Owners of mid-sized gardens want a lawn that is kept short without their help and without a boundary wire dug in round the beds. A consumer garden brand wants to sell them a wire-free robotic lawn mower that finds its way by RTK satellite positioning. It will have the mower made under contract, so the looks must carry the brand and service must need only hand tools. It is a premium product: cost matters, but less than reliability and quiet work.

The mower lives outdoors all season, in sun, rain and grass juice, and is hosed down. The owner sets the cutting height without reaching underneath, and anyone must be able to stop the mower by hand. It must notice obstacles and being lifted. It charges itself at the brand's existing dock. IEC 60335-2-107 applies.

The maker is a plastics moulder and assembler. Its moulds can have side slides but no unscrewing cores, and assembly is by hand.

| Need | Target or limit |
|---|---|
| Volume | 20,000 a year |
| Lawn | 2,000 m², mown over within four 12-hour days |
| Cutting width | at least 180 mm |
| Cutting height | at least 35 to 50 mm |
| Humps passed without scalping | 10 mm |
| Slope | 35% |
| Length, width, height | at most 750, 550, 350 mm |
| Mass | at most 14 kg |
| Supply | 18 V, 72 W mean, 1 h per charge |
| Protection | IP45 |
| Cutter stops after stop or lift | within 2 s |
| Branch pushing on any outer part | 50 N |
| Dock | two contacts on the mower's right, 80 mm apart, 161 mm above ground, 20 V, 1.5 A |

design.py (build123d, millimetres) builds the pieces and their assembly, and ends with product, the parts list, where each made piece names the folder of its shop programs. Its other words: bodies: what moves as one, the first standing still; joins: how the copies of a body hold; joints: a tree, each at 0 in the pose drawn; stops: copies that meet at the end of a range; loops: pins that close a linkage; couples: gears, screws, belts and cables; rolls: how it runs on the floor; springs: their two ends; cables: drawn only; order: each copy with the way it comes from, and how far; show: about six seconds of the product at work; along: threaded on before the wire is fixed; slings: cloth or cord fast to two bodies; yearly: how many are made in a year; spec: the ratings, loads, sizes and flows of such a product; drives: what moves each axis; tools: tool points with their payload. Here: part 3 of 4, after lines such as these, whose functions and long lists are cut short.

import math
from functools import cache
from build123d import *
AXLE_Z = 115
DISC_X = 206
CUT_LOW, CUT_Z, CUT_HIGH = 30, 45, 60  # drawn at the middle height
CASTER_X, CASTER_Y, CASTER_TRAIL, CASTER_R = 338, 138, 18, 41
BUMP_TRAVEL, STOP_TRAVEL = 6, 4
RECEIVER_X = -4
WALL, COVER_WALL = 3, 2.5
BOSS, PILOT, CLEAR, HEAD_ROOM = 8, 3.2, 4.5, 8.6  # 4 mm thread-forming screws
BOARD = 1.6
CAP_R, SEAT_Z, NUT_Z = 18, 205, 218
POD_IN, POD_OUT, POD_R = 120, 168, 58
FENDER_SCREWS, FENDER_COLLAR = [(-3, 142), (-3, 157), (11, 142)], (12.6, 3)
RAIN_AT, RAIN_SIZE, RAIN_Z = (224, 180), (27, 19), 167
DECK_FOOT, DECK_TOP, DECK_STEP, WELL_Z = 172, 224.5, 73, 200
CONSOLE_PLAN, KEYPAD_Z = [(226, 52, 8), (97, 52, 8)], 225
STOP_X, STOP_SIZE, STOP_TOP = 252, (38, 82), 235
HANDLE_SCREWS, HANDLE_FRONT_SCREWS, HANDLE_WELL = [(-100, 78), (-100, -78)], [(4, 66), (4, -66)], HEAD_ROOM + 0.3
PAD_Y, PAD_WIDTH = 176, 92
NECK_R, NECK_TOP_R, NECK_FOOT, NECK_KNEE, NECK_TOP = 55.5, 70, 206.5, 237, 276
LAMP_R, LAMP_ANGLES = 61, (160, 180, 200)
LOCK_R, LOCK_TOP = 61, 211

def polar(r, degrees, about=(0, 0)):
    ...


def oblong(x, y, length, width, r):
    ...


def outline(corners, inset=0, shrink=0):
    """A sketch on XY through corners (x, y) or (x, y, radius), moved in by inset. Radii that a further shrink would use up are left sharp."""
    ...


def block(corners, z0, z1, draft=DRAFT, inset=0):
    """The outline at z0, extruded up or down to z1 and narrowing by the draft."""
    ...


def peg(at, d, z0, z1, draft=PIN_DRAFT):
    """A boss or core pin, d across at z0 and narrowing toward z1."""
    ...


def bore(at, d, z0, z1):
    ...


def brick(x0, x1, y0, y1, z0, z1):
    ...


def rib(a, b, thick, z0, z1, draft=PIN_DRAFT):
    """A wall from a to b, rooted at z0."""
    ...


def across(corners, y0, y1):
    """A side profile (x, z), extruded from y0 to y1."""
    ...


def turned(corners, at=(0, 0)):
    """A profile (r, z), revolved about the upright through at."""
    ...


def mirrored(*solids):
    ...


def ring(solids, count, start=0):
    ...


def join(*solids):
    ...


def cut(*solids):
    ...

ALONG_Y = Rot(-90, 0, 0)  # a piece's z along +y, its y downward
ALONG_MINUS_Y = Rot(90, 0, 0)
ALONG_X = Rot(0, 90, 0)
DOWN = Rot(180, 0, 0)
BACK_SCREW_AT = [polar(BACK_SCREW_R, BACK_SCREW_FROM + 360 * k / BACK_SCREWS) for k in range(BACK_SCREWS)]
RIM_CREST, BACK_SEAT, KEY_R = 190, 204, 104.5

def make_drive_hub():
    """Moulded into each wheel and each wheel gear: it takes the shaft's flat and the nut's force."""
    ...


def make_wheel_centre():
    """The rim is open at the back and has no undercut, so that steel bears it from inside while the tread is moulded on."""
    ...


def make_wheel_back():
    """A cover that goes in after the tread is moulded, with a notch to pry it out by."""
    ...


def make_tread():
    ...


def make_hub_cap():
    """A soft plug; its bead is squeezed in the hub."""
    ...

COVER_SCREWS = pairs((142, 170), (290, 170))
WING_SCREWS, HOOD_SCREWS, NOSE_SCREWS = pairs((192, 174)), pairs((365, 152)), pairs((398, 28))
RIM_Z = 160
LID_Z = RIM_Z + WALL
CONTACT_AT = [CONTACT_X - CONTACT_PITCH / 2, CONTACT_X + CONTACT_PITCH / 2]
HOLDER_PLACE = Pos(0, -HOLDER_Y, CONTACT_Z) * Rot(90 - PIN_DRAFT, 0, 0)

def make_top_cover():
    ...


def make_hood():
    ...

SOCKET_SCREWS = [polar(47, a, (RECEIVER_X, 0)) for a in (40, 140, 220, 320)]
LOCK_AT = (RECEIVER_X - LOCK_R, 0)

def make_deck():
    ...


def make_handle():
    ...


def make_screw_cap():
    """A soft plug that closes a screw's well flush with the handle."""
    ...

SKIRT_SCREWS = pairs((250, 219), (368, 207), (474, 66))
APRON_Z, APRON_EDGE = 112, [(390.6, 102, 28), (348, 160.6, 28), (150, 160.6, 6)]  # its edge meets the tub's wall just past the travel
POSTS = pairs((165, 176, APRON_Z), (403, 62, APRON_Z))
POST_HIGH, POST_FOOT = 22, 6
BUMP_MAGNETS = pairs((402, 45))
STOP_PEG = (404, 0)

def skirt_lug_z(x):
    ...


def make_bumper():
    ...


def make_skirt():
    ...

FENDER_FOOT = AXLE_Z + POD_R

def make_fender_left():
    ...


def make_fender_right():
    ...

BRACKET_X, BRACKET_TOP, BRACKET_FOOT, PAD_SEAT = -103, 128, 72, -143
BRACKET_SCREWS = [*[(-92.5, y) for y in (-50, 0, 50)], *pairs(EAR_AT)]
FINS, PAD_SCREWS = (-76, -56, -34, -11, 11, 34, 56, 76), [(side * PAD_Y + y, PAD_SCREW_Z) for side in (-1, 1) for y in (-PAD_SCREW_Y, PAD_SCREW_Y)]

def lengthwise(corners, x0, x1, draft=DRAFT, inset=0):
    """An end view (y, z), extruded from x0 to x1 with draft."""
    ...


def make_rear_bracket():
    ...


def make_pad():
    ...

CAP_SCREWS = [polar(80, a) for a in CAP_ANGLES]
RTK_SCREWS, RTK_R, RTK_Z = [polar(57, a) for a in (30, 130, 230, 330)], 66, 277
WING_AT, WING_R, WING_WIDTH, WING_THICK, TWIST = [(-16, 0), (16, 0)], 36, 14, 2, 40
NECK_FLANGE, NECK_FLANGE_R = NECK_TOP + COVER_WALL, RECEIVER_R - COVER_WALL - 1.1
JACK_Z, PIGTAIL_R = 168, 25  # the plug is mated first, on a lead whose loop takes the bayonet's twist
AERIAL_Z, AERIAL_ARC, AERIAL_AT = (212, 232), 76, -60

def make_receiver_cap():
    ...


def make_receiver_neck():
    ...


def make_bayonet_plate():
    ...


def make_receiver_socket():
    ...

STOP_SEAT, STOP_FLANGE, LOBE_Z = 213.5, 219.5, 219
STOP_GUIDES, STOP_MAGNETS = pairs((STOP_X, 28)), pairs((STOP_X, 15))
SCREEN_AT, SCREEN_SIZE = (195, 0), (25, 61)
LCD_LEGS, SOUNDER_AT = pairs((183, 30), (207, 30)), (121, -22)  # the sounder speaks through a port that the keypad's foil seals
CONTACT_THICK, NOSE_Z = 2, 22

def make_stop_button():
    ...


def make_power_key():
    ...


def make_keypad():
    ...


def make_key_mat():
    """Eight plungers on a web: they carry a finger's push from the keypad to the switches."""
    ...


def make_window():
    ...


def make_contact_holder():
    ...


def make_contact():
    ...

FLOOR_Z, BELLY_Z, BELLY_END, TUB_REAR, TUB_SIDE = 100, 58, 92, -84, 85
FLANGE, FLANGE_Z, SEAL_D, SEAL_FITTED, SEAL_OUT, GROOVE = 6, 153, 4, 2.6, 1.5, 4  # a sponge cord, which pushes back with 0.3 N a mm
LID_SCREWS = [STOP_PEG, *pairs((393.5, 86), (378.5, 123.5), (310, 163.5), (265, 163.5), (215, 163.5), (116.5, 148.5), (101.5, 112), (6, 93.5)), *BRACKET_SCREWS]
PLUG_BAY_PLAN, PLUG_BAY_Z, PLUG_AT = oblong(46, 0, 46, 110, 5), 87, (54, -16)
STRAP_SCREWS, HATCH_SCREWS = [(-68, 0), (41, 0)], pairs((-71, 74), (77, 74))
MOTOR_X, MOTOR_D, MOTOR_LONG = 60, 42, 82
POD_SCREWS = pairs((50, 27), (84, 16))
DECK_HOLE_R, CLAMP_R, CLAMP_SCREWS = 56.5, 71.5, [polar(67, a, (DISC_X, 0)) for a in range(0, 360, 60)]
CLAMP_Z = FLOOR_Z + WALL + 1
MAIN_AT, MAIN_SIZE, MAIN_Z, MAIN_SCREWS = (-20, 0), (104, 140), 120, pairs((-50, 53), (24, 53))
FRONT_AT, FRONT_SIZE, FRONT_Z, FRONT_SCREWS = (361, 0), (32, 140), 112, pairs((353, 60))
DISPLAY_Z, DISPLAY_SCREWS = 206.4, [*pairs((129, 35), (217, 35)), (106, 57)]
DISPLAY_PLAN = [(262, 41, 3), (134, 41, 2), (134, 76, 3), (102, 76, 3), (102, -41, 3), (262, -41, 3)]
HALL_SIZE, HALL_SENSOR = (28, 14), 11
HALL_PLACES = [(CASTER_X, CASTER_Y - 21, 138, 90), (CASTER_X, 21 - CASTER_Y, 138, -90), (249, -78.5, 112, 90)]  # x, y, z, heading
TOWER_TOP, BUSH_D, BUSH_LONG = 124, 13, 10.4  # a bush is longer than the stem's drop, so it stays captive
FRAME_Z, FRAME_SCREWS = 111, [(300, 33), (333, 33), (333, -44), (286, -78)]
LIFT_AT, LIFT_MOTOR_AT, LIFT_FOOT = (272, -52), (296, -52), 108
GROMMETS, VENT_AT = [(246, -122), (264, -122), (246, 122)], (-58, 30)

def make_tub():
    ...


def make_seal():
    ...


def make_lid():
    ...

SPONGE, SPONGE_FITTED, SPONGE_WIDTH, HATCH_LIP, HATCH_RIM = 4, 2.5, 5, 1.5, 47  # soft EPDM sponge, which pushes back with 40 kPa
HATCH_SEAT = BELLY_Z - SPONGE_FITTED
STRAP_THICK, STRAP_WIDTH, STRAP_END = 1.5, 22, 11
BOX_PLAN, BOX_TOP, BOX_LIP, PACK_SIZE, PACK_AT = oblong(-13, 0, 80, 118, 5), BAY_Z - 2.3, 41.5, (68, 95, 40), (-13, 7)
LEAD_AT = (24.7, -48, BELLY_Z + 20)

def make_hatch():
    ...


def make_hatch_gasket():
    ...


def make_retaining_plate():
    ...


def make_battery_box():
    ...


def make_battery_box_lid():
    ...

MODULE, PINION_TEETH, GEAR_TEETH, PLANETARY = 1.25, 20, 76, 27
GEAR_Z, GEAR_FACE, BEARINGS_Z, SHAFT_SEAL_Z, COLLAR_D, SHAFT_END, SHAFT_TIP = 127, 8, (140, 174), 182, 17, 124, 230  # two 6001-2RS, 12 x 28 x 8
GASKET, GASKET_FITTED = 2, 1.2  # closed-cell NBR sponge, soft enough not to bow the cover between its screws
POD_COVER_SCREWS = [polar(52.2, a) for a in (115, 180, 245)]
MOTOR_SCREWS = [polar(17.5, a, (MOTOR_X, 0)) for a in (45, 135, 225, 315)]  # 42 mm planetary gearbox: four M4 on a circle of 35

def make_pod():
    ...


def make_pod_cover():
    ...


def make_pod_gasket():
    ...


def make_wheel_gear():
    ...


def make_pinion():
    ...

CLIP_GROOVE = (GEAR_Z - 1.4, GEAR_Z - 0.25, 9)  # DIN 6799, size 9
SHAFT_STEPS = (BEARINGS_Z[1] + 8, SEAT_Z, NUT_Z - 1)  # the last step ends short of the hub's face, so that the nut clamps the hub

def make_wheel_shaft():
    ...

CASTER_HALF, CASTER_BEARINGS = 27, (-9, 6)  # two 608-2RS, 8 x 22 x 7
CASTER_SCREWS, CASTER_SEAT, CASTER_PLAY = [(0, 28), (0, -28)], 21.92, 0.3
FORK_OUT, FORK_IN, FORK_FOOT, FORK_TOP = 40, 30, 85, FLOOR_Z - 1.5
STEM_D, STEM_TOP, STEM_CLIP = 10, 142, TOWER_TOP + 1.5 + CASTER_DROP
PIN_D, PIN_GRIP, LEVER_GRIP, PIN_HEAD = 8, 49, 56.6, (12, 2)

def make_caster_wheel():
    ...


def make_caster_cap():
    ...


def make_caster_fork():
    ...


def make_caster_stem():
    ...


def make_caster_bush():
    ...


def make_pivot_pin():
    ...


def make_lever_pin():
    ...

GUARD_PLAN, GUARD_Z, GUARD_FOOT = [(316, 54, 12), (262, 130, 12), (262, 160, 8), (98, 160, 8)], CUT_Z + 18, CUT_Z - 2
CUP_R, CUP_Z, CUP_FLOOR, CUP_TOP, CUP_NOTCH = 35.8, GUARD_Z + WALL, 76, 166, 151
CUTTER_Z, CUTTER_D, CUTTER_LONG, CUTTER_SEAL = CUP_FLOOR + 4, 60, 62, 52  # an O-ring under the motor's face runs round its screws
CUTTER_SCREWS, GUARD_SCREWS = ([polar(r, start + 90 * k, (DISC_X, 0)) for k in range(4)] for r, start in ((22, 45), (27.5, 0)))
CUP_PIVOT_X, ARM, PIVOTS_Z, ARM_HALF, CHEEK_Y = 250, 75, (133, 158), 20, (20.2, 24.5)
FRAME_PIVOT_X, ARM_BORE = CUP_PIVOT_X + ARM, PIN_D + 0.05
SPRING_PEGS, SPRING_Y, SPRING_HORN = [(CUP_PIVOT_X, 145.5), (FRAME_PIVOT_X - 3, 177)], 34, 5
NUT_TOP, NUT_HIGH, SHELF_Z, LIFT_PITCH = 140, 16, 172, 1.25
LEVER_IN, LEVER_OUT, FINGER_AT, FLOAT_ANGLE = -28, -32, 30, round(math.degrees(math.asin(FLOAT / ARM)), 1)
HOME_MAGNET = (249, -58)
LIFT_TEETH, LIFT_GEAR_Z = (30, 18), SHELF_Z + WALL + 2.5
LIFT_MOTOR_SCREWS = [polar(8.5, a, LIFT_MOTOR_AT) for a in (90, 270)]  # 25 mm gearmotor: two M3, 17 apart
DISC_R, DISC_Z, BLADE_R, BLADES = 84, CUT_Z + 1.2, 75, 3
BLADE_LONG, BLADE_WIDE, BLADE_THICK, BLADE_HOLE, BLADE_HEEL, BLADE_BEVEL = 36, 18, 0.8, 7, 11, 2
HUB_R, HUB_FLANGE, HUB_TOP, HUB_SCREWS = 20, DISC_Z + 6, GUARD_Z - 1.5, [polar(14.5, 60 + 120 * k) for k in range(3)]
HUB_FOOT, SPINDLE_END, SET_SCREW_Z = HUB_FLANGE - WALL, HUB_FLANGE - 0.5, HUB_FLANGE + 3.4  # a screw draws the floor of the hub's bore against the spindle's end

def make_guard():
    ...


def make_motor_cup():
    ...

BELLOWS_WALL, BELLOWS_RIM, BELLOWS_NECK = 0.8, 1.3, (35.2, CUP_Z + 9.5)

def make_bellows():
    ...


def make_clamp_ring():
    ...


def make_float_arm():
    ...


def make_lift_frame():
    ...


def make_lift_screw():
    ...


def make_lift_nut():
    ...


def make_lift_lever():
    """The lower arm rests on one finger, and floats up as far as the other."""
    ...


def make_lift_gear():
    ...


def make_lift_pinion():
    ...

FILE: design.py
def make_disc_hub():
    with BuildPart() as part:
        join(turned([(CLEAR / 2, HUB_FOOT), (6.7, HUB_FOOT), (7, HUB_FOOT + 0.3), (7, HUB_FLANGE), (HUB_R - 0.5, HUB_FLANGE), (HUB_R, HUB_FLANGE + 0.5), (HUB_R, HUB_TOP - 3), (HUB_R - 2.5, HUB_TOP - 1.5), (10, HUB_TOP - 1.5), (10, HUB_TOP),
                     (4.4, HUB_TOP), (4, HUB_TOP - 0.4), (4, SPINDLE_END), (CLEAR / 2, SPINDLE_END)]))
        cut(*[bore(at, 4, HUB_FLANGE, HUB_TOP) for at in HUB_SCREWS], bore((0, 0), 4, 0, HUB_R + 1).moved(Pos(0, 0, SET_SCREW_Z) * ALONG_X))
    return part.part


def make_disc():
    top, pivots = DISC_Z + WALL, [polar(BLADE_R, 360 * k / BLADES) for k in range(BLADES)]
    with BuildPart() as part:
        join(turned([(7.1, HUB_FLANGE - WALL), (21, HUB_FLANGE - WALL), (25, DISC_Z), (55, DISC_Z), (55.5, DISC_Z + 0.6), (56.5, DISC_Z + 0.6), (57, DISC_Z), (DISC_R - 0.4, DISC_Z, 1), (DISC_R, DISC_Z + 9), (DISC_R - 2.4, DISC_Z + 9), (DISC_R - 2.7, top),
                     (26, top), (22, HUB_FLANGE), (7.1, HUB_FLANGE)]))
        join(*[peg(at, 11, top - 1, DISC_Z + 9) for at in pivots], *ring([rib((24, 0), (DISC_R - 2, 0), 2, top - 1, top + 1.6)], 2 * BLADES, 30))
        cut(*[bore(at, 5, DISC_Z, DISC_Z + 9) for at in pivots], *[bore(at, CLEAR, DISC_Z, HUB_FLANGE) for at in HUB_SCREWS])
    return part.part


BLADE_OUTLINE = [(-BLADE_HEEL, 5, 0.5), (-BLADE_HEEL, -5, 0.5), (-2, -BLADE_WIDE / 2), (BLADE_LONG - BLADE_HEEL, -BLADE_WIDE / 2), (BLADE_LONG - BLADE_HEEL, BLADE_WIDE / 2), (-2, BLADE_WIDE / 2)]


def make_blade():
    half = BLADE_WIDE / 2
    with BuildPart() as part:
        extrude(outline(BLADE_OUTLINE), amount=BLADE_THICK)
        with Locations((0, 0, BLADE_THICK)):
            Hole(BLADE_HOLE / 2)
        cut(*mirrored(lengthwise([(half, 0), (half, BLADE_THICK), (half - BLADE_BEVEL, BLADE_THICK)], -BLADE_HEEL, BLADE_LONG, 0)))
    return part.part


BLADE_SCREW_RELIEF = 1.2
BLADE_SCREW_PROFILE = [(0, -3.8), (4.5, -3.8), (5.5, -2.6), (5.5, -1.2), (3.3, -1.2), (3.3, 0), (1.55, 0), (1.55, BLADE_SCREW_RELIEF), (2, BLADE_SCREW_RELIEF), (2, 7.5), (1.5, 8), (0, 8)]


def make_blade_screw():
    with BuildPart() as part:
        join(turned(BLADE_SCREW_PROFILE))
        with BuildSketch(Plane.XY.offset(-3.8)):
            RegularPolygon(1.5, 6, major_radius=False)
        extrude(amount=2, mode=Mode.SUBTRACT)
    return part.part


# ================================================================ Boards
def bare_board(corners, holes):
    with BuildPart() as part:
        extrude(outline(corners), amount=BOARD)
        cut(*[bore(at, 3.2, 0, BOARD) for at in holes])
    return part.part


def make_main_board():
    return bare_board(oblong(*MAIN_AT, *MAIN_SIZE, 4), MAIN_SCREWS)


def make_front_board():
    return bare_board(oblong(*FRONT_AT, *FRONT_SIZE, 3), FRONT_SCREWS)


def make_display_board():
    return bare_board(DISPLAY_PLAN, DISPLAY_SCREWS + LCD_LEGS)


def make_hall_board():
    return bare_board(oblong(0, 0, *HALL_SIZE, 2), [(0, 0)])


def make_rtk_board():
    with BuildPart() as part:
        with BuildSketch():
            Circle(RTK_R)
            with Locations(*RTK_SCREWS):
                Circle(1.6, mode=Mode.SUBTRACT)
        extrude(amount=BOARD)
    return part.part


# ================================================================ Bought parts and springs
def revolved(*corners):
    with BuildPart() as part:
        revolve(Plane.XZ * outline(corners), Axis.Z)
    return part.part


def make_tube(inside, outside, high):
    return revolved((inside / 2, 0), (outside / 2, 0), (outside / 2, high), (inside / 2, high))


def socket_screw(key, *corners):
    top = corners[-1][1]
    with BuildPart() as part:
        revolve(Plane.XZ * outline(corners), Axis.Z)
        with BuildSketch(Plane.XY.offset(top)):
            RegularPolygon(key / 2, 6, major_radius=False)
        extrude(amount=-top / 2, mode=Mode.SUBTRACT)
    return part.part


def make_tapping_screw(d, long):
    return socket_screw(0.7 * d, (0, -long), (0.1 * d, -long), (d / 2, 0.8 * d - long), (d / 2, 0), (0.95 * d, 0), (0.95 * d, 0.48 * d), (0.64 * d, 0.83 * d), (0, 0.83 * d))


def make_button_screw(d, long):
    return socket_screw(d / 2 + 0.5, (0, -long), (d / 2, -long), (d / 2, 0), (0.95 * d, 0), (0.86 * d, 0.22 * d), (0.42 * d, 0.55 * d), (0, 0.55 * d))


def make_cap_screw(d, long):
    return socket_screw(0.75 * d, (0, -long), (d / 2, -long), (d / 2, 0), (0.875 * d, 0), (0.875 * d, d), (0, d))


def make_rod(d, z0, z1):
    return revolved((0, z0), (d / 2, z0), (d / 2, z1), (0, z1))


def make_flange_nut():
    with BuildPart() as part:
        with BuildSketch():
            RegularPolygon(6.5, 6, major_radius=False)
        extrude(amount=7.6)
        join(turned([(0, 0), (8.95, 0), (8.95, 1.2), (6, 2.5), (6, 10.5), (0, 10.5)]))
        cut(bore((0, 0), 8, 0, 11))
    return part.part


def make_clip(groove, outside, thick):
    with BuildPart() as part:
        join(bore((0, 0), outside, 0, thick))
        cut(bore((0, 0), groove, 0, thick), brick(0, outside, -0.4 * groove, 0.4 * groove, 0, thick))
    return part.part


def make_ear_clamp():
    r = BELLOWS_NECK[0] + 0.5
    with BuildPart() as part:
        join(bore((0, 0), 2 * r + 1.2, 0, 7), block(oblong(-r - 1.5, 0, 5, 9, 1), 0, 7, 0))
        cut(bore((0, 0), 2 * r, 0, 7), block(oblong(-r - 2.1, 0, 2.6, 7.8, 0.4), 0, 7, 0))
    return part.part


def make_o_ring(inside, cord):
    with BuildPart() as part:
        Torus((inside + cord) / 2, cord / 2)
    return part.part


def make_shaft_seal(inside, outside, high):
    r = inside / 2
    return revolved((r, 1), (r + 1.5, 0), (r + 1.5, high - 1.5), (outside / 2 - 1.5, high - 1.5), (outside / 2 - 1.5, 0), (outside / 2, 0), (outside / 2, high), (r + 0.5, high), (r, 2))

def make_gearmotor():
    r = MOTOR_D / 2
    with BuildPart() as part:
        join(turned([(0, -MOTOR_LONG), (r - 2, -MOTOR_LONG), (r - 0.5, 1.5 - MOTOR_LONG), (r - 0.5, -42), (r, -41), (r, 0), (12.5, 0), (12.5, 2.5), (4.05, 2.5), (4.05, -12), (0, -12)]))
        cut(*[bore((x - MOTOR_X, y), 4, 0, -9) for x, y in MOTOR_SCREWS])
    return part.part


def make_flatted_shaft(d, flat, z0, z1, flat_from):
    with BuildPart() as part:
        join(bore((0, 0), d, z0, z1))
        cut(brick(flat, d, -d, d, flat_from, z1))
    return part.part


def make_spindle():
    """The cutting motor's shaft, with a flat and a tapped end."""
    end = CUTTER_Z - SPINDLE_END
    with BuildPart() as part:
        join(turned([(0, -49.9), (3.99, -49.9), (3.99, end - 0.4), (3.6, end), (2, end), (2, end - 10), (0, end - 10)]))
        cut(brick(3.5, 8, -8, 8, CUTTER_Z - HUB_TOP + 1, end))
    return part.part


def make_cutting_motor():
    r = CUTTER_D / 2
    with BuildPart() as part:
        join(turned([(0, -CUTTER_LONG), (12, -CUTTER_LONG), (13, 4 - CUTTER_LONG), (r, 4 - CUTTER_LONG, 3), (r, 0, 1), (11, 0), (11, 2), (4.05, 2), (4.05, -50), (0, -50)]))
        cut(*[bore((x - DISC_X, y), 4, 0, -9) for x, y in CUTTER_SCREWS])
    return part.part


def make_lift_motor():
    with BuildPart() as part:
        join(turned([(0, -62), (11, -62), (11, -52), (12.2, -52), (12.2, -21), (12.5, -21), (12.5, 0), (3.5, 0), (3.5, 2.5), (2.05, 2.5), (2.05, -8), (0, -8)]))
        cut(*[bore((x - LIFT_MOTOR_AT[0], y - LIFT_MOTOR_AT[1]), 3, 0, -5) for x, y in LIFT_MOTOR_SCREWS])
    return part.part


def make_case(long, wide, high, r):
    with BuildPart() as part:
        extrude(outline(oblong(0, 0, long, wide, r)), amount=high)
    return part.part


def make_battery_socket():
    with BuildPart() as part:
        join(block(oblong(0, 0, 11.8, 19.8, 1), 0, 10, 0), block(oblong(0, 0, 15, 23, 1), 0, -2, 0))
        join(*[across([(side * 5.5, WALL), (side * 6.5, WALL), (side * 5.9, WALL + 2.5), (side * 5.5, WALL + 2.5)], -3, 3) for side in (1, -1)])
        cut(block(oblong(0, 0, 9, 17, 1), -2, 6, 0))
    return part.part


def make_battery_plug():
    with BuildPart() as part:
        join(block(oblong(0, 0, 9.04, 17.04, 1), -2, 6, 0), block(oblong(0, 0, 12, 20, 1), -2, -13, 0), brick(6, 8, -3, 3, -12, -3))
    return part.part


def make_rain_sensor():
    with BuildPart() as part:
        join(block(oblong(0, 0, RAIN_SIZE[0] - 1.4, RAIN_SIZE[1] - 1.4, 7.3), 0, 3, 0), *[bore((x, 2), 2.4, 2, 7) for x in (-3.5, 3.5)])
    return part.part


def make_bumper_post():
    return revolved((0, POST_FOOT), (7.5, POST_FOOT), (6, POST_FOOT + 3, 3), (6, POST_HIGH - 5, 3), (7.5, POST_HIGH - 2), (7.5, POST_HIGH), (2, POST_HIGH), (2, POST_HIGH - 6), (0, POST_HIGH - 6))


def make_grommet(lead, wall):
    return revolved((lead / 2, -2), (4.8, -2), (5.9, -0.5), (5.9, 0), (5.4, 0), (5.4, wall), (6.5, wall), (6.5, wall + 1.5), (lead / 2, wall + 1.5))


def make_strain_relief():
    return revolved((2, -2), (5, -2), (5, 0), (4.1, 0), (4.1, 2), (5, 2), (5, 4), (3, 8), (2, 8))


def make_vent():
    return revolved((0, -3), (4.9, -3), (4.9, WALL), (7.5, WALL), (7.5, WALL + 4, 1), (0, WALL + 4))


def make_receiver_jack():
    return revolved((0, -14), (7.9, -14), (7.9, 0), (11, 0), (11, 2), (8, 2), (8, 11), (6, 11), (6, 3), (0, 3))


def make_receiver_plug():
    with BuildPart() as part:
        join(bore((0, 0), 12.04, 3.5, 11), bore((0, 0), 16, 11, 20), Plane.YZ * peg((0, 15.5), 8, 0, 14, 4))
    return part.part


def make_aerial():
    """A foil that lies on the inside of the receiver's neck."""
    floor = NECK_FOOT + COVER_WALL
    wall = [(NECK_R - COVER_WALL + 0.5 * (z - floor) / (NECK_KNEE + 0.5 - floor), z) for z in AERIAL_Z]
    with BuildPart() as part:
        revolve(Plane.XZ * outline([*wall, *[(r - 0.3, z) for r, z in wall[::-1]]]), Axis.Z, AERIAL_ARC)
    return part.part


def make_lcd():
    """The backlight's frame stands on four legs, whose pegs are pressed into the board."""
    top = KEYPAD_Z - COVER_WALL
    with BuildPart() as part:
        join(block(oblong(*SCREEN_AT, SCREEN_SIZE[0] + 8, SCREEN_SIZE[1] + 8, 1), top, top - 5, 0), *[bore(at, 5, top - 5, DISPLAY_Z + BOARD) + bore(at, 3.28, top - 5, DISPLAY_Z) for at in LCD_LEGS])
    return part.part


# ================================================================ Places
RIGHT = Pos(0, 0, AXLE_Z) * ALONG_MINUS_Y
PODS = [RIGHT, Pos(0, 0, AXLE_Z) * ALONG_Y]
WHEELS = [RIGHT, Rot(0, 0, 180) * RIGHT]
CASTERS = [Pos(CASTER_X, y, 0) for y in (-CASTER_Y, CASTER_Y)]
CASTER_AXLES = [c * Pos(-CASTER_TRAIL, 0, CASTER_R) * ALONG_Y for c in CASTERS]
FLOAT_PINS = [Pos(x, 0, z) * ALONG_Y for x in (CUP_PIVOT_X, FRAME_PIVOT_X) for z in PIVOTS_Z]
*PINS, LEVER_PIN = [*[p * Pos(0, 0, FORK_OUT) for p in CASTER_AXLES], *[FLOAT_PINS[k] * Pos(0, 0, CHEEK_Y[1] - 0.1) for k in (0, 1, 3, 2)]]
DISC, RECEIVER = Pos(DISC_X, 0, 0), Pos(RECEIVER_X, 0, 0)
BLADE_PLACES = [DISC * Rot(0, 0, 360 * k / BLADES) * Pos(BLADE_R, 0, 0) for k in range(BLADES)]
SPRING_FROM, SPRING_TO = (Vector(x, SPRING_Y, z) for x, z in SPRING_PEGS)
SPRING_WAY = (SPRING_TO - SPRING_FROM).normalized()
SPRING_ENDS = SPRING_FROM + SPRING_WAY * 2.75, SPRING_TO - SPRING_WAY * 2.75
FLOAT_SPRING = {"wire": 0.9, "outer": 8, "active_coils": 40, "free_length": 48, "fitted_length": round((SPRING_ENDS[1] - SPRING_ENDS[0]).length, 1), "ends": "hooks"}
STOP_SPRING = {"wire": 0.9, "outer": 11, "active_coils": 6, "free_length": 26, "fitted_length": STOP_TOP - COVER_WALL - STOP_SEAT, "ends": "closed"}


def make_spring(sizes):
    return make_tube(sizes["outer"] - 2 * sizes["wire"], sizes["outer"], sizes["fitted_length"])


def make_float_spring():
    return make_spring(FLOAT_SPRING)


def make_stop_spring():
    return make_spring(STOP_SPRING)


def at(points, z, turn=Location()):
    return [Pos(p[0], p[1], z) * turn for p in points]


def on(frames, places):
    return [frame * place for frame in frames for place in places]


def copies(places, piece):
    return [place * piece for place in places]


if __name__ == "__main__":
    screw, short_screw, small_screw = make_tapping_screw(4, 16), make_tapping_screw(4, 12), make_tapping_screw(3, 8)
    long_screw, magnet, m4x10 = make_tapping_screw(4, 20), make_rod(6, 0, 3), make_button_screw(4, 10)
    motor_places, one = on(PODS, at([(MOTOR_X, 0)], POD_IN)), [(0, 0)]
    wheel_bearings = on(WHEELS, [Pos(0, 0, z) for z in BEARINGS_Z])
    caster_bearings = on(CASTER_AXLES, [Pos(0, 0, z) for z in CASTER_BEARINGS])
    assembly = Compound(children=[
        Location() * make_tub(),  # Tub-1
        Pos(0, 0, RIM_Z - GROOVE + SEAL_FITTED / 2) * make_seal(),  # Perimeter seal-1
        Location() * make_lid(),  # Lid-1
        *copies(at(LID_SCREWS, LID_Z), screw),  # Lid screw
        *copies(at(GROMMETS, RIM_Z), make_grommet(2, WALL)),  # Grommet
        Pos(*VENT_AT, RIM_Z) * make_vent(),  # Vent-1
        Location() * make_top_cover(),  # Top cover-1
        Location() * make_hood(),  # Hood-1
        *copies(at(COVER_SCREWS + WING_SCREWS + HOOD_SCREWS + NOSE_SCREWS, RIM_Z, DOWN), short_screw),  # Cover screw
        Location() * make_deck(),  # Rear deck-1
        Location() * make_handle(),  # Handle-1
        *copies(at(HANDLE_SCREWS, LID_Z) + at(HANDLE_FRONT_SCREWS, DECK_FOOT), short_screw),  # Handle screw
        *copies(at(HANDLE_SCREWS, DECK_FOOT), make_screw_cap()),  # Screw cap
        Location() * make_rear_bracket(),  # Rear bracket-1
        *copies(at(BRACKET_SCREWS, BRACKET_TOP - WALL, DOWN), screw),  # Bracket screw
        *copies(at([(0, -PAD_Y), (0, PAD_Y)], 0), make_pad()),  # Rear pad
        *[Pos(PAD_SEAT - COVER_WALL, y, z) * ALONG_X * DOWN * short_screw for y, z in PAD_SCREWS],  # Pad screw
        Location() * make_fender_right(),  # Right fender-1
        Location() * make_fender_left(),  # Left fender-1
        *copies(at([(x, side * y) for side in (-1, 1) for x, y in FENDER_SCREWS], FENDER_FOOT + WALL), short_screw),  # Fender screw
        Location() * make_bumper(),  # Bumper-1
        Location() * make_skirt(),  # Skirt-1
        *[Pos(x, y, skirt_lug_z(x)) * DOWN * short_screw for x, y in SKIRT_SCREWS],  # Skirt screw
        *copies([Pos(*p) for p in POSTS], make_bumper_post()),  # Bumper post
        *copies([Pos(*p) for p in POSTS], make_tube(4, 15, POST_FOOT)),  # Post foot
        *copies([Pos(x, y, z + POST_HIGH + WALL) for x, y, z in POSTS] + [Pos(x, y, z - WALL) * DOWN for x, y, z in POSTS], make_button_screw(4, 8)),  # Post screw, thread lock
        *copies(at(BUMP_MAGNETS, APRON_Z), make_tube(3.4, 12, 5)),  # Bumper magnet
        *copies(at(BUMP_MAGNETS, APRON_Z + 5), make_tapping_screw(3, 12)),  # Magnet screw
        HOLDER_PLACE * make_contact_holder(),  # Contact holder-1
        *copies(on([HOLDER_PLACE], [Pos(x, CONTACT_THICK / 2, 0) * Rot(90, 0, 0) for x in CONTACT_AT]), make_contact()),  # Charging contact
        *copies(on([HOLDER_PLACE], at([(x + 7, 0) for x in CONTACT_AT], -COVER_WALL, DOWN)), make_tapping_screw(3, 12)),  # Holder screw
        Pos(*RAIN_AT, RAIN_Z) * make_rain_sensor(),  # Rain sensor-1
        Location() * make_stop_button(),  # Stop button-1
        Pos(STOP_X, 0, STOP_SEAT) * make_stop_spring(),  # Stop spring-1
        *copies(at(STOP_MAGNETS, STOP_FLANGE - 1), magnet),  # Stop magnet
        Location() * make_power_key(),  # Power key-1
        Pos(0, 0, KEYPAD_Z) * make_keypad(),  # Keypad-1
        Location() * make_key_mat(),  # Key mat-1
        Pos(*SCREEN_AT, KEYPAD_Z) * make_window(),  # Window-1
        Location() * make_lcd(),  # LCD-1
        Pos(0, 0, DISPLAY_Z) * make_display_board(),  # Display board-1
        Pos(0, 0, MAIN_Z) * make_main_board(),  # Main board-1
        Pos(0, 0, FRONT_Z) * make_front_board(),  # Front board-1
        *copies([Pos(x, y, z) * Rot(0, 0, heading) for x, y, z, heading in HALL_PLACES], make_hall_board()),  # Hall board
        *copies(at(MAIN_SCREWS, MAIN_Z + BOARD) + at(FRONT_SCREWS, FRONT_Z + BOARD) + [Pos(x, y, z + BOARD) for x, y, z, _ in HALL_PLACES], small_screw),  # Board screw
        *copies(at(DISPLAY_SCREWS, DISPLAY_Z, DOWN), small_screw),  # Display screw
        RECEIVER * Pos(0, 0, JACK_Z) * make_receiver_jack(),  # Receiver jack-1
        RECEIVER * make_receiver_socket(),  # Receiver socket-1
        *copies(at(SOCKET_SCREWS, WELL_Z + COVER_WALL), screw),  # Socket screw
        RECEIVER * make_receiver_neck(),  # Receiver neck-1
        RECEIVER * make_receiver_cap(),  # Receiver cap-1
        RECEIVER * Pos(0, 0, NECK_FLANGE + 1) * make_o_ring(146, 2),  # Receiver O-ring-1
        RECEIVER * Pos(0, 0, JACK_Z) * make_receiver_plug(),  # Receiver plug-1
        RECEIVER * Pos(0, 0, NECK_FOOT) * make_grommet(3, COVER_WALL),  # Receiver grommet-1
        RECEIVER * Rot(0, 0, AERIAL_AT - AERIAL_ARC / 2) * make_aerial(),  # LTE aerial-1
        RECEIVER * Pos(0, 0, WELL_Z - 0.2 - WING_THICK) * make_bayonet_plate(),  # Bayonet plate-1
        RECEIVER * Pos(0, 0, RTK_Z) * make_rtk_board(),  # RTK board-1
        RECEIVER * Pos(0, 0, RTK_Z + BOARD) * make_case(45, 45, 10, 4),  # Antenna-1
        *copies(on([RECEIVER], at([polar(LAMP_R, a) for a in LAMP_ANGLES], 0)), make_rod(2.5, RTK_Z + BOARD + 2, 294.6)),  # Light pipe
        *copies(on([RECEIVER], at(RTK_SCREWS, RTK_Z + BOARD) + at(WING_AT, WELL_Z - 0.2 - WING_THICK, DOWN)), small_screw),  # Receiver screw
        *copies(on([RECEIVER], at(CAP_SCREWS, NECK_TOP, DOWN)), make_tapping_screw(3, 10)),  # Dome screw
        Pos(*LOCK_AT, LOCK_TOP) * make_cap_screw(4, 20),  # Anti-theft screw-1
        *copies([Pos(*LOCK_AT, WELL_Z), *[p * Pos(0, 0, DISC_Z) * DOWN for p in BLADE_PLACES]], revolved((2, 0), (2.5, 0), (2.5, -8), (2, -8))),  # Insert
        Pos(*PACK_AT, BELLY_Z + 2) * make_case(*PACK_SIZE, 9),  # Battery-1
        Location() * make_battery_box(),  # Battery box-1
        Location() * make_battery_box_lid(),  # Battery box lid-1
        Pos(*LEAD_AT) * ALONG_X * make_strain_relief(),  # Strain relief-1
        Pos(*PLUG_AT, PLUG_BAY_Z) * make_battery_socket(),  # Battery socket-1
        Pos(*PLUG_AT, PLUG_BAY_Z) * make_battery_plug(),  # Battery plug-1
        Pos(0, 0, BELLY_Z - STRAP_THICK) * make_retaining_plate(),  # Retaining plate-1
        Pos(0, 0, HATCH_SEAT - (SPONGE - SPONGE_FITTED) / 2) * make_hatch_gasket(),  # Hatch gasket-1
        Location() * make_hatch(),  # Battery hatch-1
        *copies(at(STRAP_SCREWS, BELLY_Z - STRAP_THICK, DOWN), short_screw),  # Plate screw
        *copies(at(HATCH_SCREWS, HATCH_SEAT - WALL, DOWN), screw),  # Hatch screw
        *copies(PODS, make_pod()),  # Pod
        *copies(PODS, make_pod_cover()),  # Pod cover
        *copies(on(PODS, at(one, POD_IN + WALL - (GASKET - GASKET_FITTED) / 2)), make_pod_gasket()),  # Pod gasket
        *copies(on(PODS, at(POD_COVER_SCREWS, POD_IN, DOWN)), make_tube(3.1, 7, 1)),  # Sealing washer
        *copies(on(PODS, at(POD_COVER_SCREWS, POD_IN - 1, DOWN)), make_tapping_screw(3, 12)),  # Pod cover screw
        *copies(on(PODS, at(POD_SCREWS, POD_IN + 2 * WALL)), long_screw),  # Pod screw
        *copies(on(motor_places, at(one, -0.8)), make_o_ring(MOTOR_D, 2)),  # Motor O-ring
        *copies(motor_places, make_gearmotor()),  # Gearmotor
        *copies(motor_places, make_flatted_shaft(8, 3, -11.9, 17, 6)),  # Gearmotor shaft
        *copies(on(PODS, at(MOTOR_SCREWS, POD_IN + WALL)), m4x10),  # Gearmotor screw, thread lock
        *copies(on(PODS, at([(MOTOR_X, 0)], 0)), make_pinion()),  # Pinion
        *copies(WHEELS, make_wheel_gear()),  # Wheel gear
        *copies(on(WHEELS, [Pos(0, 0, z) for z in (GEAR_Z, SEAT_Z)]), make_drive_hub()),  # Drive hub
        *copies(WHEELS, make_wheel_shaft()),  # Wheel shaft
        *copies(on(WHEELS, at(one, CLIP_GROOVE[0] + 0.03)), make_clip(9, 18.5, 1.1)),  # Shaft clip
        *copies(wheel_bearings, make_tube(12, 17.1, 8)),  # Wheel bearing inner ring
        *copies(wheel_bearings, make_tube(17.3, 28, 8)),  # Wheel bearing outer ring
        *copies(on(WHEELS, at(one, SHAFT_SEAL_Z)), make_shaft_seal(COLLAR_D, 28.3, 7)),  # Wheel shaft seal
        *copies(WHEELS, make_wheel_centre()),  # Wheel centre
        *copies(WHEELS, make_wheel_back()),  # Wheel back
        *copies(on(WHEELS, at(BACK_SCREW_AT, BACK_SEAT - WALL, DOWN)), screw),  # Wheel screw
        *copies(WHEELS, make_tread()),  # Tread
        *copies(on(WHEELS, at(one, NUT_Z)), make_flange_nut()),  # Wheel nut
        *copies(WHEELS, make_hub_cap()),  # Hub cap
        *copies(on(CASTERS, [Pos(0, 0, FLOOR_Z), Pos(0, 0, TOWER_TOP) * DOWN]), make_caster_bush()),  # Caster bush
        *copies(on(CASTERS, at(one, FLOOR_Z + BUSH_LONG)), make_tube(STEM_D, 12.6, TOWER_TOP - FLOOR_Z - 2 * BUSH_LONG)),  # Stem felt
        *copies(CASTERS, make_caster_stem()),  # Caster stem
        *copies(on(CASTERS, at(one, STEM_CLIP)), make_clip(8, 16, 1)),  # Stem clip
        *copies(on(CASTERS, at(one, STEM_TOP - 3)), magnet),  # Stem magnet
        *copies(CASTERS, make_caster_fork()),  # Caster fork
        *copies(CASTER_AXLES, make_caster_wheel()),  # Caster wheel
        *copies(on(CASTER_AXLES, [DOWN]), make_caster_cap()),  # Caster cap
        *copies(on(CASTER_AXLES, at(CASTER_SCREWS, -COVER_WALL, DOWN)), make_tapping_screw(3, 12)),  # Caster screw
        *copies(caster_bearings, make_tube(8, 12.5, 7)),  # Caster bearing inner ring
        *copies(caster_bearings, make_tube(12.7, 22, 7)),  # Caster bearing outer ring
        *copies(PINS, make_pivot_pin()),  # Pivot pin
        LEVER_PIN * make_lever_pin(),  # Lever pin-1
        *copies([*on(PINS, at(one, -PIN_GRIP - 0.92)), LEVER_PIN * Pos(0, 0, -LEVER_GRIP - 0.92)], make_clip(7, 14, 0.9)),  # Pin clip
        Location() * make_lift_frame(),  # Lift frame-1
        *copies(at(FRAME_SCREWS, FRAME_Z + WALL), short_screw),  # Frame screw
        Pos(*LIFT_MOTOR_AT, SHELF_Z) * make_lift_motor(),  # Lift motor-1
        Pos(*LIFT_MOTOR_AT, SHELF_Z) * make_flatted_shaft(4, 1.5, -7.9, 11, WALL + 2.5),  # Lift motor shaft-1
        *copies(at(LIFT_MOTOR_SCREWS, SHELF_Z + WALL), make_button_screw(3, 6)),  # Lift motor screw, thread lock
        Pos(*LIFT_MOTOR_AT, LIFT_GEAR_Z) * make_lift_pinion(),  # Lift pinion-1
        Pos(*LIFT_AT, LIFT_GEAR_Z) * make_lift_gear(),  # Lift gear-1
        Pos(*LIFT_AT) * make_lift_screw(),  # Lift screw-1
        Pos(*LIFT_AT) * make_lift_nut(),  # Lift nut-1
        Pos(*HOME_MAGNET, NUT_TOP - NUT_HIGH) * magnet,  # Home magnet-1
        FLOAT_PINS[0] * make_lift_lever(),  # Lift lever-1
        FLOAT_PINS[0] * Pos(0, 0, LEVER_IN - 28) * make_rod(4, 0, 28),  # Lever dowel-1
        *copies(FLOAT_PINS[:2], make_float_arm()),  # Float arm
        Plane(SPRING_ENDS[0], z_dir=SPRING_WAY).location * make_float_spring(),  # Float spring-1
        Location() * make_motor_cup(),  # Motor cup-1
        DISC * make_bellows(),  # Bellows-1
        DISC * Pos(0, 0, CLAMP_Z) * make_clamp_ring(),  # Clamp ring-1
        *copies(at(CLAMP_SCREWS, CLAMP_Z + STRAP_THICK), small_screw),  # Clamp screw
        DISC * Pos(0, 0, CUTTER_Z - 0.8) * make_o_ring(CUTTER_SEAL, 2),  # Cup O-ring-1
        DISC * Pos(0, 0, CUTTER_Z) * DOWN * make_cutting_motor(),  # Cutting motor-1
        DISC * Pos(0, 0, CUTTER_Z) * DOWN * make_spindle(),  # Cutting motor rotor-1
        DISC * Pos(0, 0, CUP_Z + 1.5) * DOWN * make_shaft_seal(8, 16.3, 5),  # Spindle seal-1
        *copies(at(CUTTER_SCREWS, CUP_FLOOR, DOWN), make_tube(4.3, 9, 0.8)),  # Cutting motor washer
        *copies(at(CUTTER_SCREWS, CUP_FLOOR - 0.8, DOWN), make_button_screw(4, 12)),  # Cutting motor screw, thread lock
        DISC * Pos(0, 0, CUP_Z + 1.5) * make_ear_clamp(),  # Bellows clamp-1
        Location() * make_guard(),  # Guard-1
        *copies(at(GUARD_SCREWS, GUARD_Z, DOWN), short_screw),  # Guard screw
        DISC * make_disc_hub(),  # Disc hub-1
        DISC * Pos(3.5 + 12, 0, SET_SCREW_Z) * ALONG_X * make_rod(4, -12, 0),  # Hub set screw, thread lock-1
        DISC * Pos(0, 0, HUB_FOOT) * DOWN * m4x10,  # Spindle screw, thread lock-1
        DISC * make_disc(),  # Blade disc-1
        *copies(on([DISC], at(HUB_SCREWS, HUB_FLANGE - WALL, DOWN)), m4x10),  # Disc screw, thread lock
        *copies(on(BLADE_PLACES, at(one, CUT_Z)), make_blade()),  # Blade
        *copies(on(BLADE_PLACES, at(one, DISC_Z)), make_blade_screw()),  # Blade screw, thread lock
    ])


# ================================================================ Product
BLACK, RED, WHITE = "#2b2b2c plastic", "#d0202e plastic", "#f0f0f0 plastic"


def made(name, material, finish=BLACK, **more):
    return {name: {"folder": more.pop("folder", name.lower().replace(" ", "_")), "material": material, "finish": finish, **more}}


def bought(what, *names, **more):
    more = {"finish": "stainless steel"} if what.startswith("TAPPING") else more
    return {name: {"bought": what, **more} for name in names}


def tapped(points, d, pitch, z0, z1, about=(0, 0)):
    return [{"male": False, "d": d, "pitch": pitch, "from": [x - about[0], y - about[1], z0], "to": [x - about[0], y - about[1], z1]} for x, y in points]


def named(name, *numbers):
    return [f"{name}-{n}" for n in numbers]


def run(name, first, last):
    return named(name, *range(first, last + 1))


MOUNT = "rubber shear mount 15 x 22 with a steel foot, M4 both ends, EPDM"
GEARMOTOR = f"brushless geared motor 18 V 25 W, 42 mm, {PLANETARY}:1 in three planetary stages, with Hall sensors"
CUTTER = "brushless motor 18 V 50 W 2700 rpm, 60 mm, with Hall sensors, a thermistor in the winding, two sealed 608 bearings and a shaft tapped M4"
LIFTER = "geared motor 18 V 2 W 160 rpm, 25 mm, 100:1, with encoder and suppression"
PIECES = {
    **made("Tub", "PP-GF30"), **made("Lid", "PC-ABS"), **made("Top cover", "ASA"), **made("Hood", "ASA", WHITE), **made("Rear deck", "ASA", RED, folder="deck"),
    **made("Handle", "PP-GF30"), **made("Screw cap", "TPE"), **made("Rear bracket", "PP-GF30"), **made("Rear pad", "PP", folder="pad"), **made("Right fender", "PP", folder="fender_right"), **made("Left fender", "PP", folder="fender_left"),
    **made("Bumper", "PP"), **made("Skirt", "PP", RED), **made("Contact holder", "ASA", RED), **made("Charging contact", "brass C260", "nickel", folder="contact"), **made("Stop button", "ASA", RED),
    **made("Stop spring", "stainless steel 304", "stainless steel"), **made("Float spring", "spring steel", "zinc steel"), **made("Power key", "silicone", "black rubber"), **made("Key mat", "rubber EPDM", "black rubber"), **made("Keypad", "PC", "#1c1c1e plastic"), **made("Window", "PC", "clear"),
    **{k: v for name in ("Display board", "Main board", "Front board", "Hall board", "RTK board") for k, v in made(name, "FR4", "FR4").items()},
    **made("Receiver socket", "PC-ABS"), **made("Receiver neck", "ASA"), **made("Receiver cap", "ASA", WHITE), **made("Bayonet plate", "stainless steel 304", "stainless steel"),
    **made("Battery box", "ABS"), **made("Battery box lid", "ABS"), **made("Retaining plate", "galvanised steel DX51D", "zinc steel"), **made("Hatch gasket", "foam", "black rubber"), **made("Battery hatch", "PP-GF30", folder="hatch"),
    **made("Pod", "PA6-GF30"), **made("Pod cover", "PA6-GF30"), **made("Pod gasket", "foam", "black rubber"), **made("Pinion", "sintered steel", "steel"), **made("Wheel gear", "PA6-GF30", "#e6dfc8 plastic"),
    **made("Wheel shaft", "stainless steel 303", "stainless steel", threads=[{"male": True, "d": 8, "pitch": 1.25, "from": [0, 0, SHAFT_STEPS[-1] + 2], "to": [0, 0, SHAFT_TIP]}]),
    **made("Drive hub", "sintered stainless steel", "stainless steel"), **made("Wheel centre", "PP-GF30"), **made("Wheel back", "PP-GF30"), **made("Tread", "TPE", RED), **made("Hub cap", "TPE"),
    **made("Caster bush", "acetal (POM)", WHITE), **made("Caster stem", "stainless steel 304", "stainless steel"), **made("Caster fork", "PA6-GF30"), **made("Caster wheel", "PP"), **made("Caster cap", "PP"),
    **made("Pivot pin", "stainless steel 304", "stainless steel"), **made("Lever pin", "stainless steel 304", "stainless steel"), **made("Lift frame", "PA6-GF30"), **made("Lift pinion", "PA6", "#e6dfc8 plastic"), **made("Lift gear", "acetal (POM)", WHITE),
    **made("Lift screw", "cold-heading steel C10C", "zinc steel", threads=[{"male": True, "d": 8, "pitch": LIFT_PITCH, "from": [0, 0, LIFT_FOOT], "to": [0, 0, SHELF_Z - 0.4]}]),
    **made("Lift nut", "PA6", "#e6dfc8 plastic", threads=tapped([(0, 0)], 8, LIFT_PITCH, NUT_TOP, NUT_TOP - NUT_HIGH)), **made("Float arm", "acetal (POM)", WHITE), **made("Lift lever", "PA6-GF30"), **made("Motor cup", "PA6-GF30"),
    **made("Bellows", "rubber EPDM", "black rubber"), **made("Clamp ring", "galvanised steel DX51D", "zinc steel"), **made("Guard", "PP"), **made("Disc hub", "aluminium 6061-T6", "aluminium"),
    **made("Blade disc", "PA6-GF30", folder="disc"), **made("Blade", "stainless steel 420", "stainless steel"),
    **made("Blade screw, thread lock", "bolt steel 23MnB4", "zinc steel", folder="blade_screw", threads=[{"male": True, "d": 4, "pitch": 0.7, "from": [0, 0, BLADE_SCREW_RELIEF], "to": [0, 0, 8]}]),
    **bought("TAPPING 4x16", "Lid screw", "Bracket screw", "Socket screw", "Wheel screw", "Hatch screw"), **bought("TAPPING 4x20", "Pod screw"),
    **bought("TAPPING 4x12", "Cover screw", "Handle screw", "Fender screw", "Skirt screw", "Plate screw", "Frame screw", "Pad screw", "Guard screw"), **bought("TAPPING 3x12", "Holder screw", "Pod cover screw", "Caster screw", "Magnet screw"),
    **bought("TAPPING 3x8", "Board screw", "Display screw", "Receiver screw", "Clamp screw"), **bought("TAPPING 3x10", "Dome screw"),
    **bought("ISO7380 M4x8", "Post screw, thread lock"), **bought("ISO7380 M4x10", "Gearmotor screw, thread lock", "Disc screw, thread lock", "Spindle screw, thread lock"),
    **bought("ISO7380 M4x12", "Cutting motor screw, thread lock"), **bought("ISO7089 M4", "Cutting motor washer"), **bought("ISO7380 M3x6", "Lift motor screw, thread lock"),
    **bought("ISO4762 M4x20", "Anti-theft screw"), **bought("ISO4026 M4x12", "Hub set screw, thread lock"), **bought("INSERT M4x8", "Insert"),
    **bought("grooved pin ISO 8745 4x28", "Lever dowel", material="steel", finish="zinc steel", grams=2.8), **bought("DIN6799 9", "Shaft clip"), **bought("DIN6799 8", "Stem clip"), **bought("DIN6799 7", "Pin clip"),
    **{f"{name} bearing {kind} ring": {"bought": f"ball bearing {size}-2RS", "material": "steel", "finish": "steel", "grams": grams * share} for name, size, grams in (("Wheel", 6001, 22), ("Caster", 608, 12)) for kind, share in (("inner", 0.25), ("outer", 0.75))},
    **bought("ORING 42x2", "Motor O-ring"), **bought("ORING 52x2", "Cup O-ring"), **bought("ORING 146x2", "Receiver O-ring"), **bought("MAGNET 6x3", "Stop magnet", "Stem magnet", "Home magnet"),
    **bought("ring magnet 12 x 3.4 x 5, NdFeB, epoxy coated", "Bumper magnet", material="steel", finish="black paint", grams=3.9),
    **bought("closed-cell silicone sponge cord 4 mm, soft, spliced to a ring", "Perimeter seal", material="foam", finish="white rubber", grams=5),

    **bought("flange nut with a nylon insert, DIN 6926 M8, A2", "Wheel nut", material="stainless steel 304", finish="stainless steel", grams=7.5, threads=tapped([(0, 0)], 8, 1.25, 0, 10.5)),
    **bought("greased felt ring 10 x 12.6 x 3.2", "Stem felt", material="felt", finish="white felt", grams=0.1),
    **bought("bonded seal washer 3.1 x 7 x 1, stainless with an NBR lip", "Sealing washer", material="stainless steel 304", finish="stainless steel", grams=0.2),
    **bought("shaft seal 17x28x7 NBR", "Wheel shaft seal", material="rubber NBR", finish="black rubber", grams=5), **bought("shaft seal 8x16x5 NBR", "Spindle seal", material="rubber NBR", finish="black rubber", grams=2),
    **bought(GEARMOTOR, "Gearmotor", material="steel", finish="steel", grams=560, threads=tapped(MOTOR_SCREWS, 4, 0.7, 0, -9, (MOTOR_X, 0))), **bought(GEARMOTOR, "Gearmotor shaft", material="steel", finish="steel", grams=11),
    **bought(CUTTER, "Cutting motor", material="steel", finish="zinc steel", grams=530, threads=tapped(CUTTER_SCREWS, 4, 0.7, 0, -9, (DISC_X, 0))),
    **bought(CUTTER, "Cutting motor rotor", material="steel", finish="steel", grams=30, threads=tapped([(0, 0)], 4, 0.7, CUTTER_Z - SPINDLE_END, CUTTER_Z - SPINDLE_END - 10)),
    **bought("stepless ear clamp 72.5 x 7 x 0.6, stainless", "Bellows clamp", material="stainless steel 304", finish="stainless steel", grams=8),
    **bought(LIFTER, "Lift motor", material="steel", finish="steel", grams=95, threads=tapped(LIFT_MOTOR_SCREWS, 3, 0.5, 0, -5, LIFT_MOTOR_AT)), **bought(LIFTER, "Lift motor shaft", material="steel", finish="steel", grams=1.8),
    **bought("lithium-ion battery 18 V 5 Ah 90 Wh, ten 18650 cells of 2.5 Ah, with protection board and thermistor", "Battery", material="ABS", finish="black plastic", grams=560),
    **bought("latched power socket with panel ears, 3 poles, 13 A", "Battery socket", material="PA6", finish="white plastic", grams=5), **bought("latched power plug, 3 poles, 13 A", "Battery plug", material="PA6", finish="white plastic", grams=5),
    **bought("graphic LCD module 128 x 48 with backlight, 3.3 V", "LCD", material="glass", finish="white plastic", grams=16), **bought("active dual-band GNSS patch antenna 45 x 45, 3.3 V, with a feed pin and a shield with solder tabs", "Antenna", material="ceramic", finish="#d9cdb8 paint", grams=70),
    **bought("rain sensor with two stainless pins, potted", "Rain sensor", material="ABS", finish="black plastic", grams=4), **bought("light pipe 2.5 x 14", "Light pipe", material="PC", finish="dark grey plastic", grams=0.1),
    **bought(MOUNT, "Bumper post", material="rubber EPDM", finish="black rubber", grams=3, threads=tapped([(0, 0)], 4, 0.7, POST_HIGH, POST_HIGH - 6)),
    **bought(MOUNT, "Post foot", material="steel", finish="blackened steel", grams=7, threads=tapped([(0, 0)], 4, 0.7, 0, POST_FOOT)),
    **bought("strain relief grommet for a 4 mm lead, EPDM", "Strain relief", material="rubber EPDM", finish="black rubber", grams=0.5),
    **bought("sealing grommet 10 x 3 for a 2 mm lead, EPDM", "Grommet", material="rubber EPDM", finish="black rubber", grams=1), **bought("membrane vent, PTFE, 10 mm", "Vent", material="PA6", finish="black plastic", grams=1),
    **bought("sealed round panel socket, keyed, 5 V and data", "Receiver jack", material="PA6", finish="black plastic", grams=10),
    **bought("sealed right-angle plug on a lead, keyed and latched, 5 V and data", "Receiver plug", material="PA6", finish="black plastic", grams=8),
    **bought("sealing grommet 10 x 2.5 for a 3 mm lead, EPDM", "Receiver grommet", material="rubber EPDM", finish="black rubber", grams=1),
    **bought("self-adhesive foil antenna 70 x 20, 698 to 2690 MHz, with a U.FL lead", "LTE aerial", material="PET", finish="black plastic", grams=1),
}
X, Y, Z = Vector(1, 0, 0), Vector(0, 1, 0), Vector(0, 0, 1)
HOLDER_OUT = Plane(HOLDER_PLACE).z_dir
SIDES = (("right", 1, -1), ("left", 2, 1))  # name, number of the copies, sign of y


def each(n, *names, count=1):
    """The copies of one side."""
    return [copy for name in names for copy in run(name, count * (n - 1) + 1, count * n)]


def hinge(name, on_body, moves, place, axis, **more):
    return {"name": name, "type": "hinge", "on": on_body, "moves": moves, "at": list(place), "axis": list(axis), **more}


def put(what, way=None, travel=30, **more):
    return {"put": [what] if isinstance(what, str) else what, **({"from": list(way), "travel": travel} if way else {}), **more}


def group(name, *steps):
    return {"group": name, "steps": list(steps)}


def joined(kind, host, *guests):
    return [[guest, host, kind] for guest in guests]


def cable(d, *through, finish="black rubber"):
    """Points as (x, y, z, direction), on the chassis unless a body follows."""
    return {"d": d, "finish": finish, "through": [[p[4] if p[4:] else "chassis", list(p[:3]), list(Vector(p[3]).normalized())] for p in through]}


BODIES = {
    "chassis": ["Tub-1"],
    "bumper": ["Bumper-1", "Skirt-1", *run("Skirt screw", 1, len(SKIRT_SCREWS)), *run("Post foot", 1, 4), *run("Post screw, thread lock", 5, 8), *run("Bumper magnet", 1, 2), *run("Magnet screw", 1, 2)],
    "stop button": ["Stop button-1", *run("Stop magnet", 1, 2)],
    "lift rotor": ["Lift motor shaft-1", "Lift pinion-1"], "lift screw": ["Lift screw-1", "Lift gear-1"], "lift nut": ["Lift nut-1", "Home magnet-1"],
    "lift lever": ["Lift lever-1", "Lever dowel-1"], "lower arm": ["Float arm-1"], "upper arm": ["Float arm-2"],
    "cutting unit": ["Motor cup-1", "Cutting motor-1", "Spindle seal-1", "Cup O-ring-1", *each(1, "Cutting motor screw, thread lock", "Cutting motor washer", "Guard screw", count=4),
                     "Guard-1", "Bellows-1", "Bellows clamp-1", *run("Pivot pin", 3, 4), *run("Pin clip", 3, 4)],
    "disc": ["Cutting motor rotor-1", "Disc hub-1", "Hub set screw, thread lock-1", "Spindle screw, thread lock-1", "Blade disc-1", *run("Disc screw, thread lock", 1, 3), *run("Insert", 2, 4), *run("Blade screw, thread lock", 1, BLADES)],
    **{f"blade {k + 1}": [f"Blade-{k + 1}"] for k in range(BLADES)},
}
JOINTS = [
    # the height is set with the lower arm resting on the lever's finger; it is not locked there, and floats at every height
    {"name": "cutting height", "type": "slide", "on": "chassis", "moves": "lift nut", "at": [*LIFT_AT, NUT_TOP], "axis": list(Z), "range": [CUT_LOW - CUT_Z, CUT_HIGH - CUT_Z], "after": {"float": 0}},
    hinge("lift screw", "chassis", "lift screw", (*LIFT_AT, SHELF_Z), Z), hinge("lift rotor", "chassis", "lift rotor", (*LIFT_MOTOR_AT, SHELF_Z), Z),
    hinge("lift lever", "chassis", "lift lever", (FRAME_PIVOT_X, LEVER_IN, PIVOTS_Z[0]), Y),
    hinge("float", "lift lever", "lower arm", (FRAME_PIVOT_X, 0, PIVOTS_Z[0]), Y, range=[0, FLOAT_ANGLE]), hinge("upper arm", "chassis", "upper arm", (FRAME_PIVOT_X, 0, PIVOTS_Z[1]), Y),
    hinge("cup pivot", "lower arm", "cutting unit", (CUP_PIVOT_X, 0, PIVOTS_Z[0]), Y), hinge("disc", "cutting unit", "disc", (DISC_X, 0, CUTTER_Z), Z),
    *[hinge(f"blade {k + 1}", "disc", f"blade {k + 1}", (*polar(BLADE_R, 360 * k / BLADES, (DISC_X, 0)), CUT_Z), Z) for k in range(BLADES)],
    # the rubber mounts let the bumper give sideways and twist as well; only its travel fore and aft is listed
    {"name": "bump", "type": "slide", "on": "chassis", "moves": "bumper", "at": [*STOP_PEG, POSTS[2][2]], "axis": list(X), "range": [-BUMP_TRAVEL, BUMP_TRAVEL]},
    {"name": "stop", "type": "slide", "on": "chassis", "moves": "stop button", "at": [STOP_X, 0, STOP_SEAT], "axis": list(Z), "range": [-STOP_TRAVEL, 0]},
]
COUPLES = [{"follows": "lift screw", "drive": "cutting height", "ratio": -360 / LIFT_PITCH, "between": ["Lift screw-1", "Lift nut-1"]},
           {"follows": "lift rotor", "drive": "lift screw", "ratio": -LIFT_TEETH[0] / LIFT_TEETH[1], "between": ["Lift pinion-1", "Lift gear-1"]}]
DRIVES = [{"joint": "disc", "by": ["Cutting motor-1", "Cutting motor rotor-1"], "rated": 0.18, "peak": 0.24, "speed": 2700 * 6},
          {"joint": "cutting height", "by": ["Lift motor-1", "Lift motor shaft-1"], "rated": 50, "peak": 100, "speed": 2}]
# "glue" is the adhesive backing of keypad, key mat, window, aerial and vent, a retaining compound on the pinions, and a sealing adhesive elsewhere
JOINS = [
    *joined("press", "Tub-1", *run("Caster bush", 1, 4)), *joined("snap", "Tub-1", "Battery socket-1"), *joined("press", "Lid-1", *run("Grommet", 1, len(GROMMETS))),
    *joined("glue", "Lid-1", "Keypad-1", "Key mat-1", "Window-1", "Vent-1", "Receiver jack-1"),
    *joined("press", "Handle-1", *run("Screw cap", 1, 2)), *joined("glue", "Stop button-1", *run("Stop magnet", 1, 2)), *joined("glue", "Contact holder-1", *run("Charging contact", 1, 2)),
    *joined("glue", "Hood-1", "Rain sensor-1"), *joined("press", "Rear deck-1", "Insert-1"), *joined("press", "Blade disc-1", *run("Insert", 2, 4)), *joined("press", "Receiver neck-1", "Receiver O-ring-1"),
    *joined("press", "Receiver neck-1", "Receiver grommet-1"), *joined("glue", "Receiver neck-1", "LTE aerial-1"), *joined("press", "Receiver jack-1", "Receiver plug-1"),
    *joined("press", "Display board-1", "LCD-1"), *joined("press", "Battery box-1", "Strain relief-1"),
    *joined("glue", "Receiver cap-1", *run("Light pipe", 1, 3)), *joined("solder", "RTK board-1", "Antenna-1"), *joined("snap", "Battery box-1", "Battery box lid-1"), *joined("press", "Battery socket-1", "Battery plug-1"),
    *joined("press", "Lift screw-1", "Lift gear-1"), *joined("press", "Lift motor shaft-1", "Lift pinion-1"), *joined("glue", "Lift nut-1", "Home magnet-1"), *joined("press", "Lift lever-1", "Lever dowel-1"),
    *joined("press", "Motor cup-1", "Spindle seal-1", *run("Pivot pin", 3, 4)), *joined("press", "Lift frame-1", "Pivot pin-5", "Lever pin-1"), *joined("clamp", "Bellows-1", "Bellows clamp-1"),
]
ORDER = [put("Tub-1"), put([*named("Caster bush", 1, 3), "Battery socket-1"], -Z, 60), put(run("Stem felt", 1, 2), Z, 60), put(named("Caster bush", 2, 4), Z, 60)]
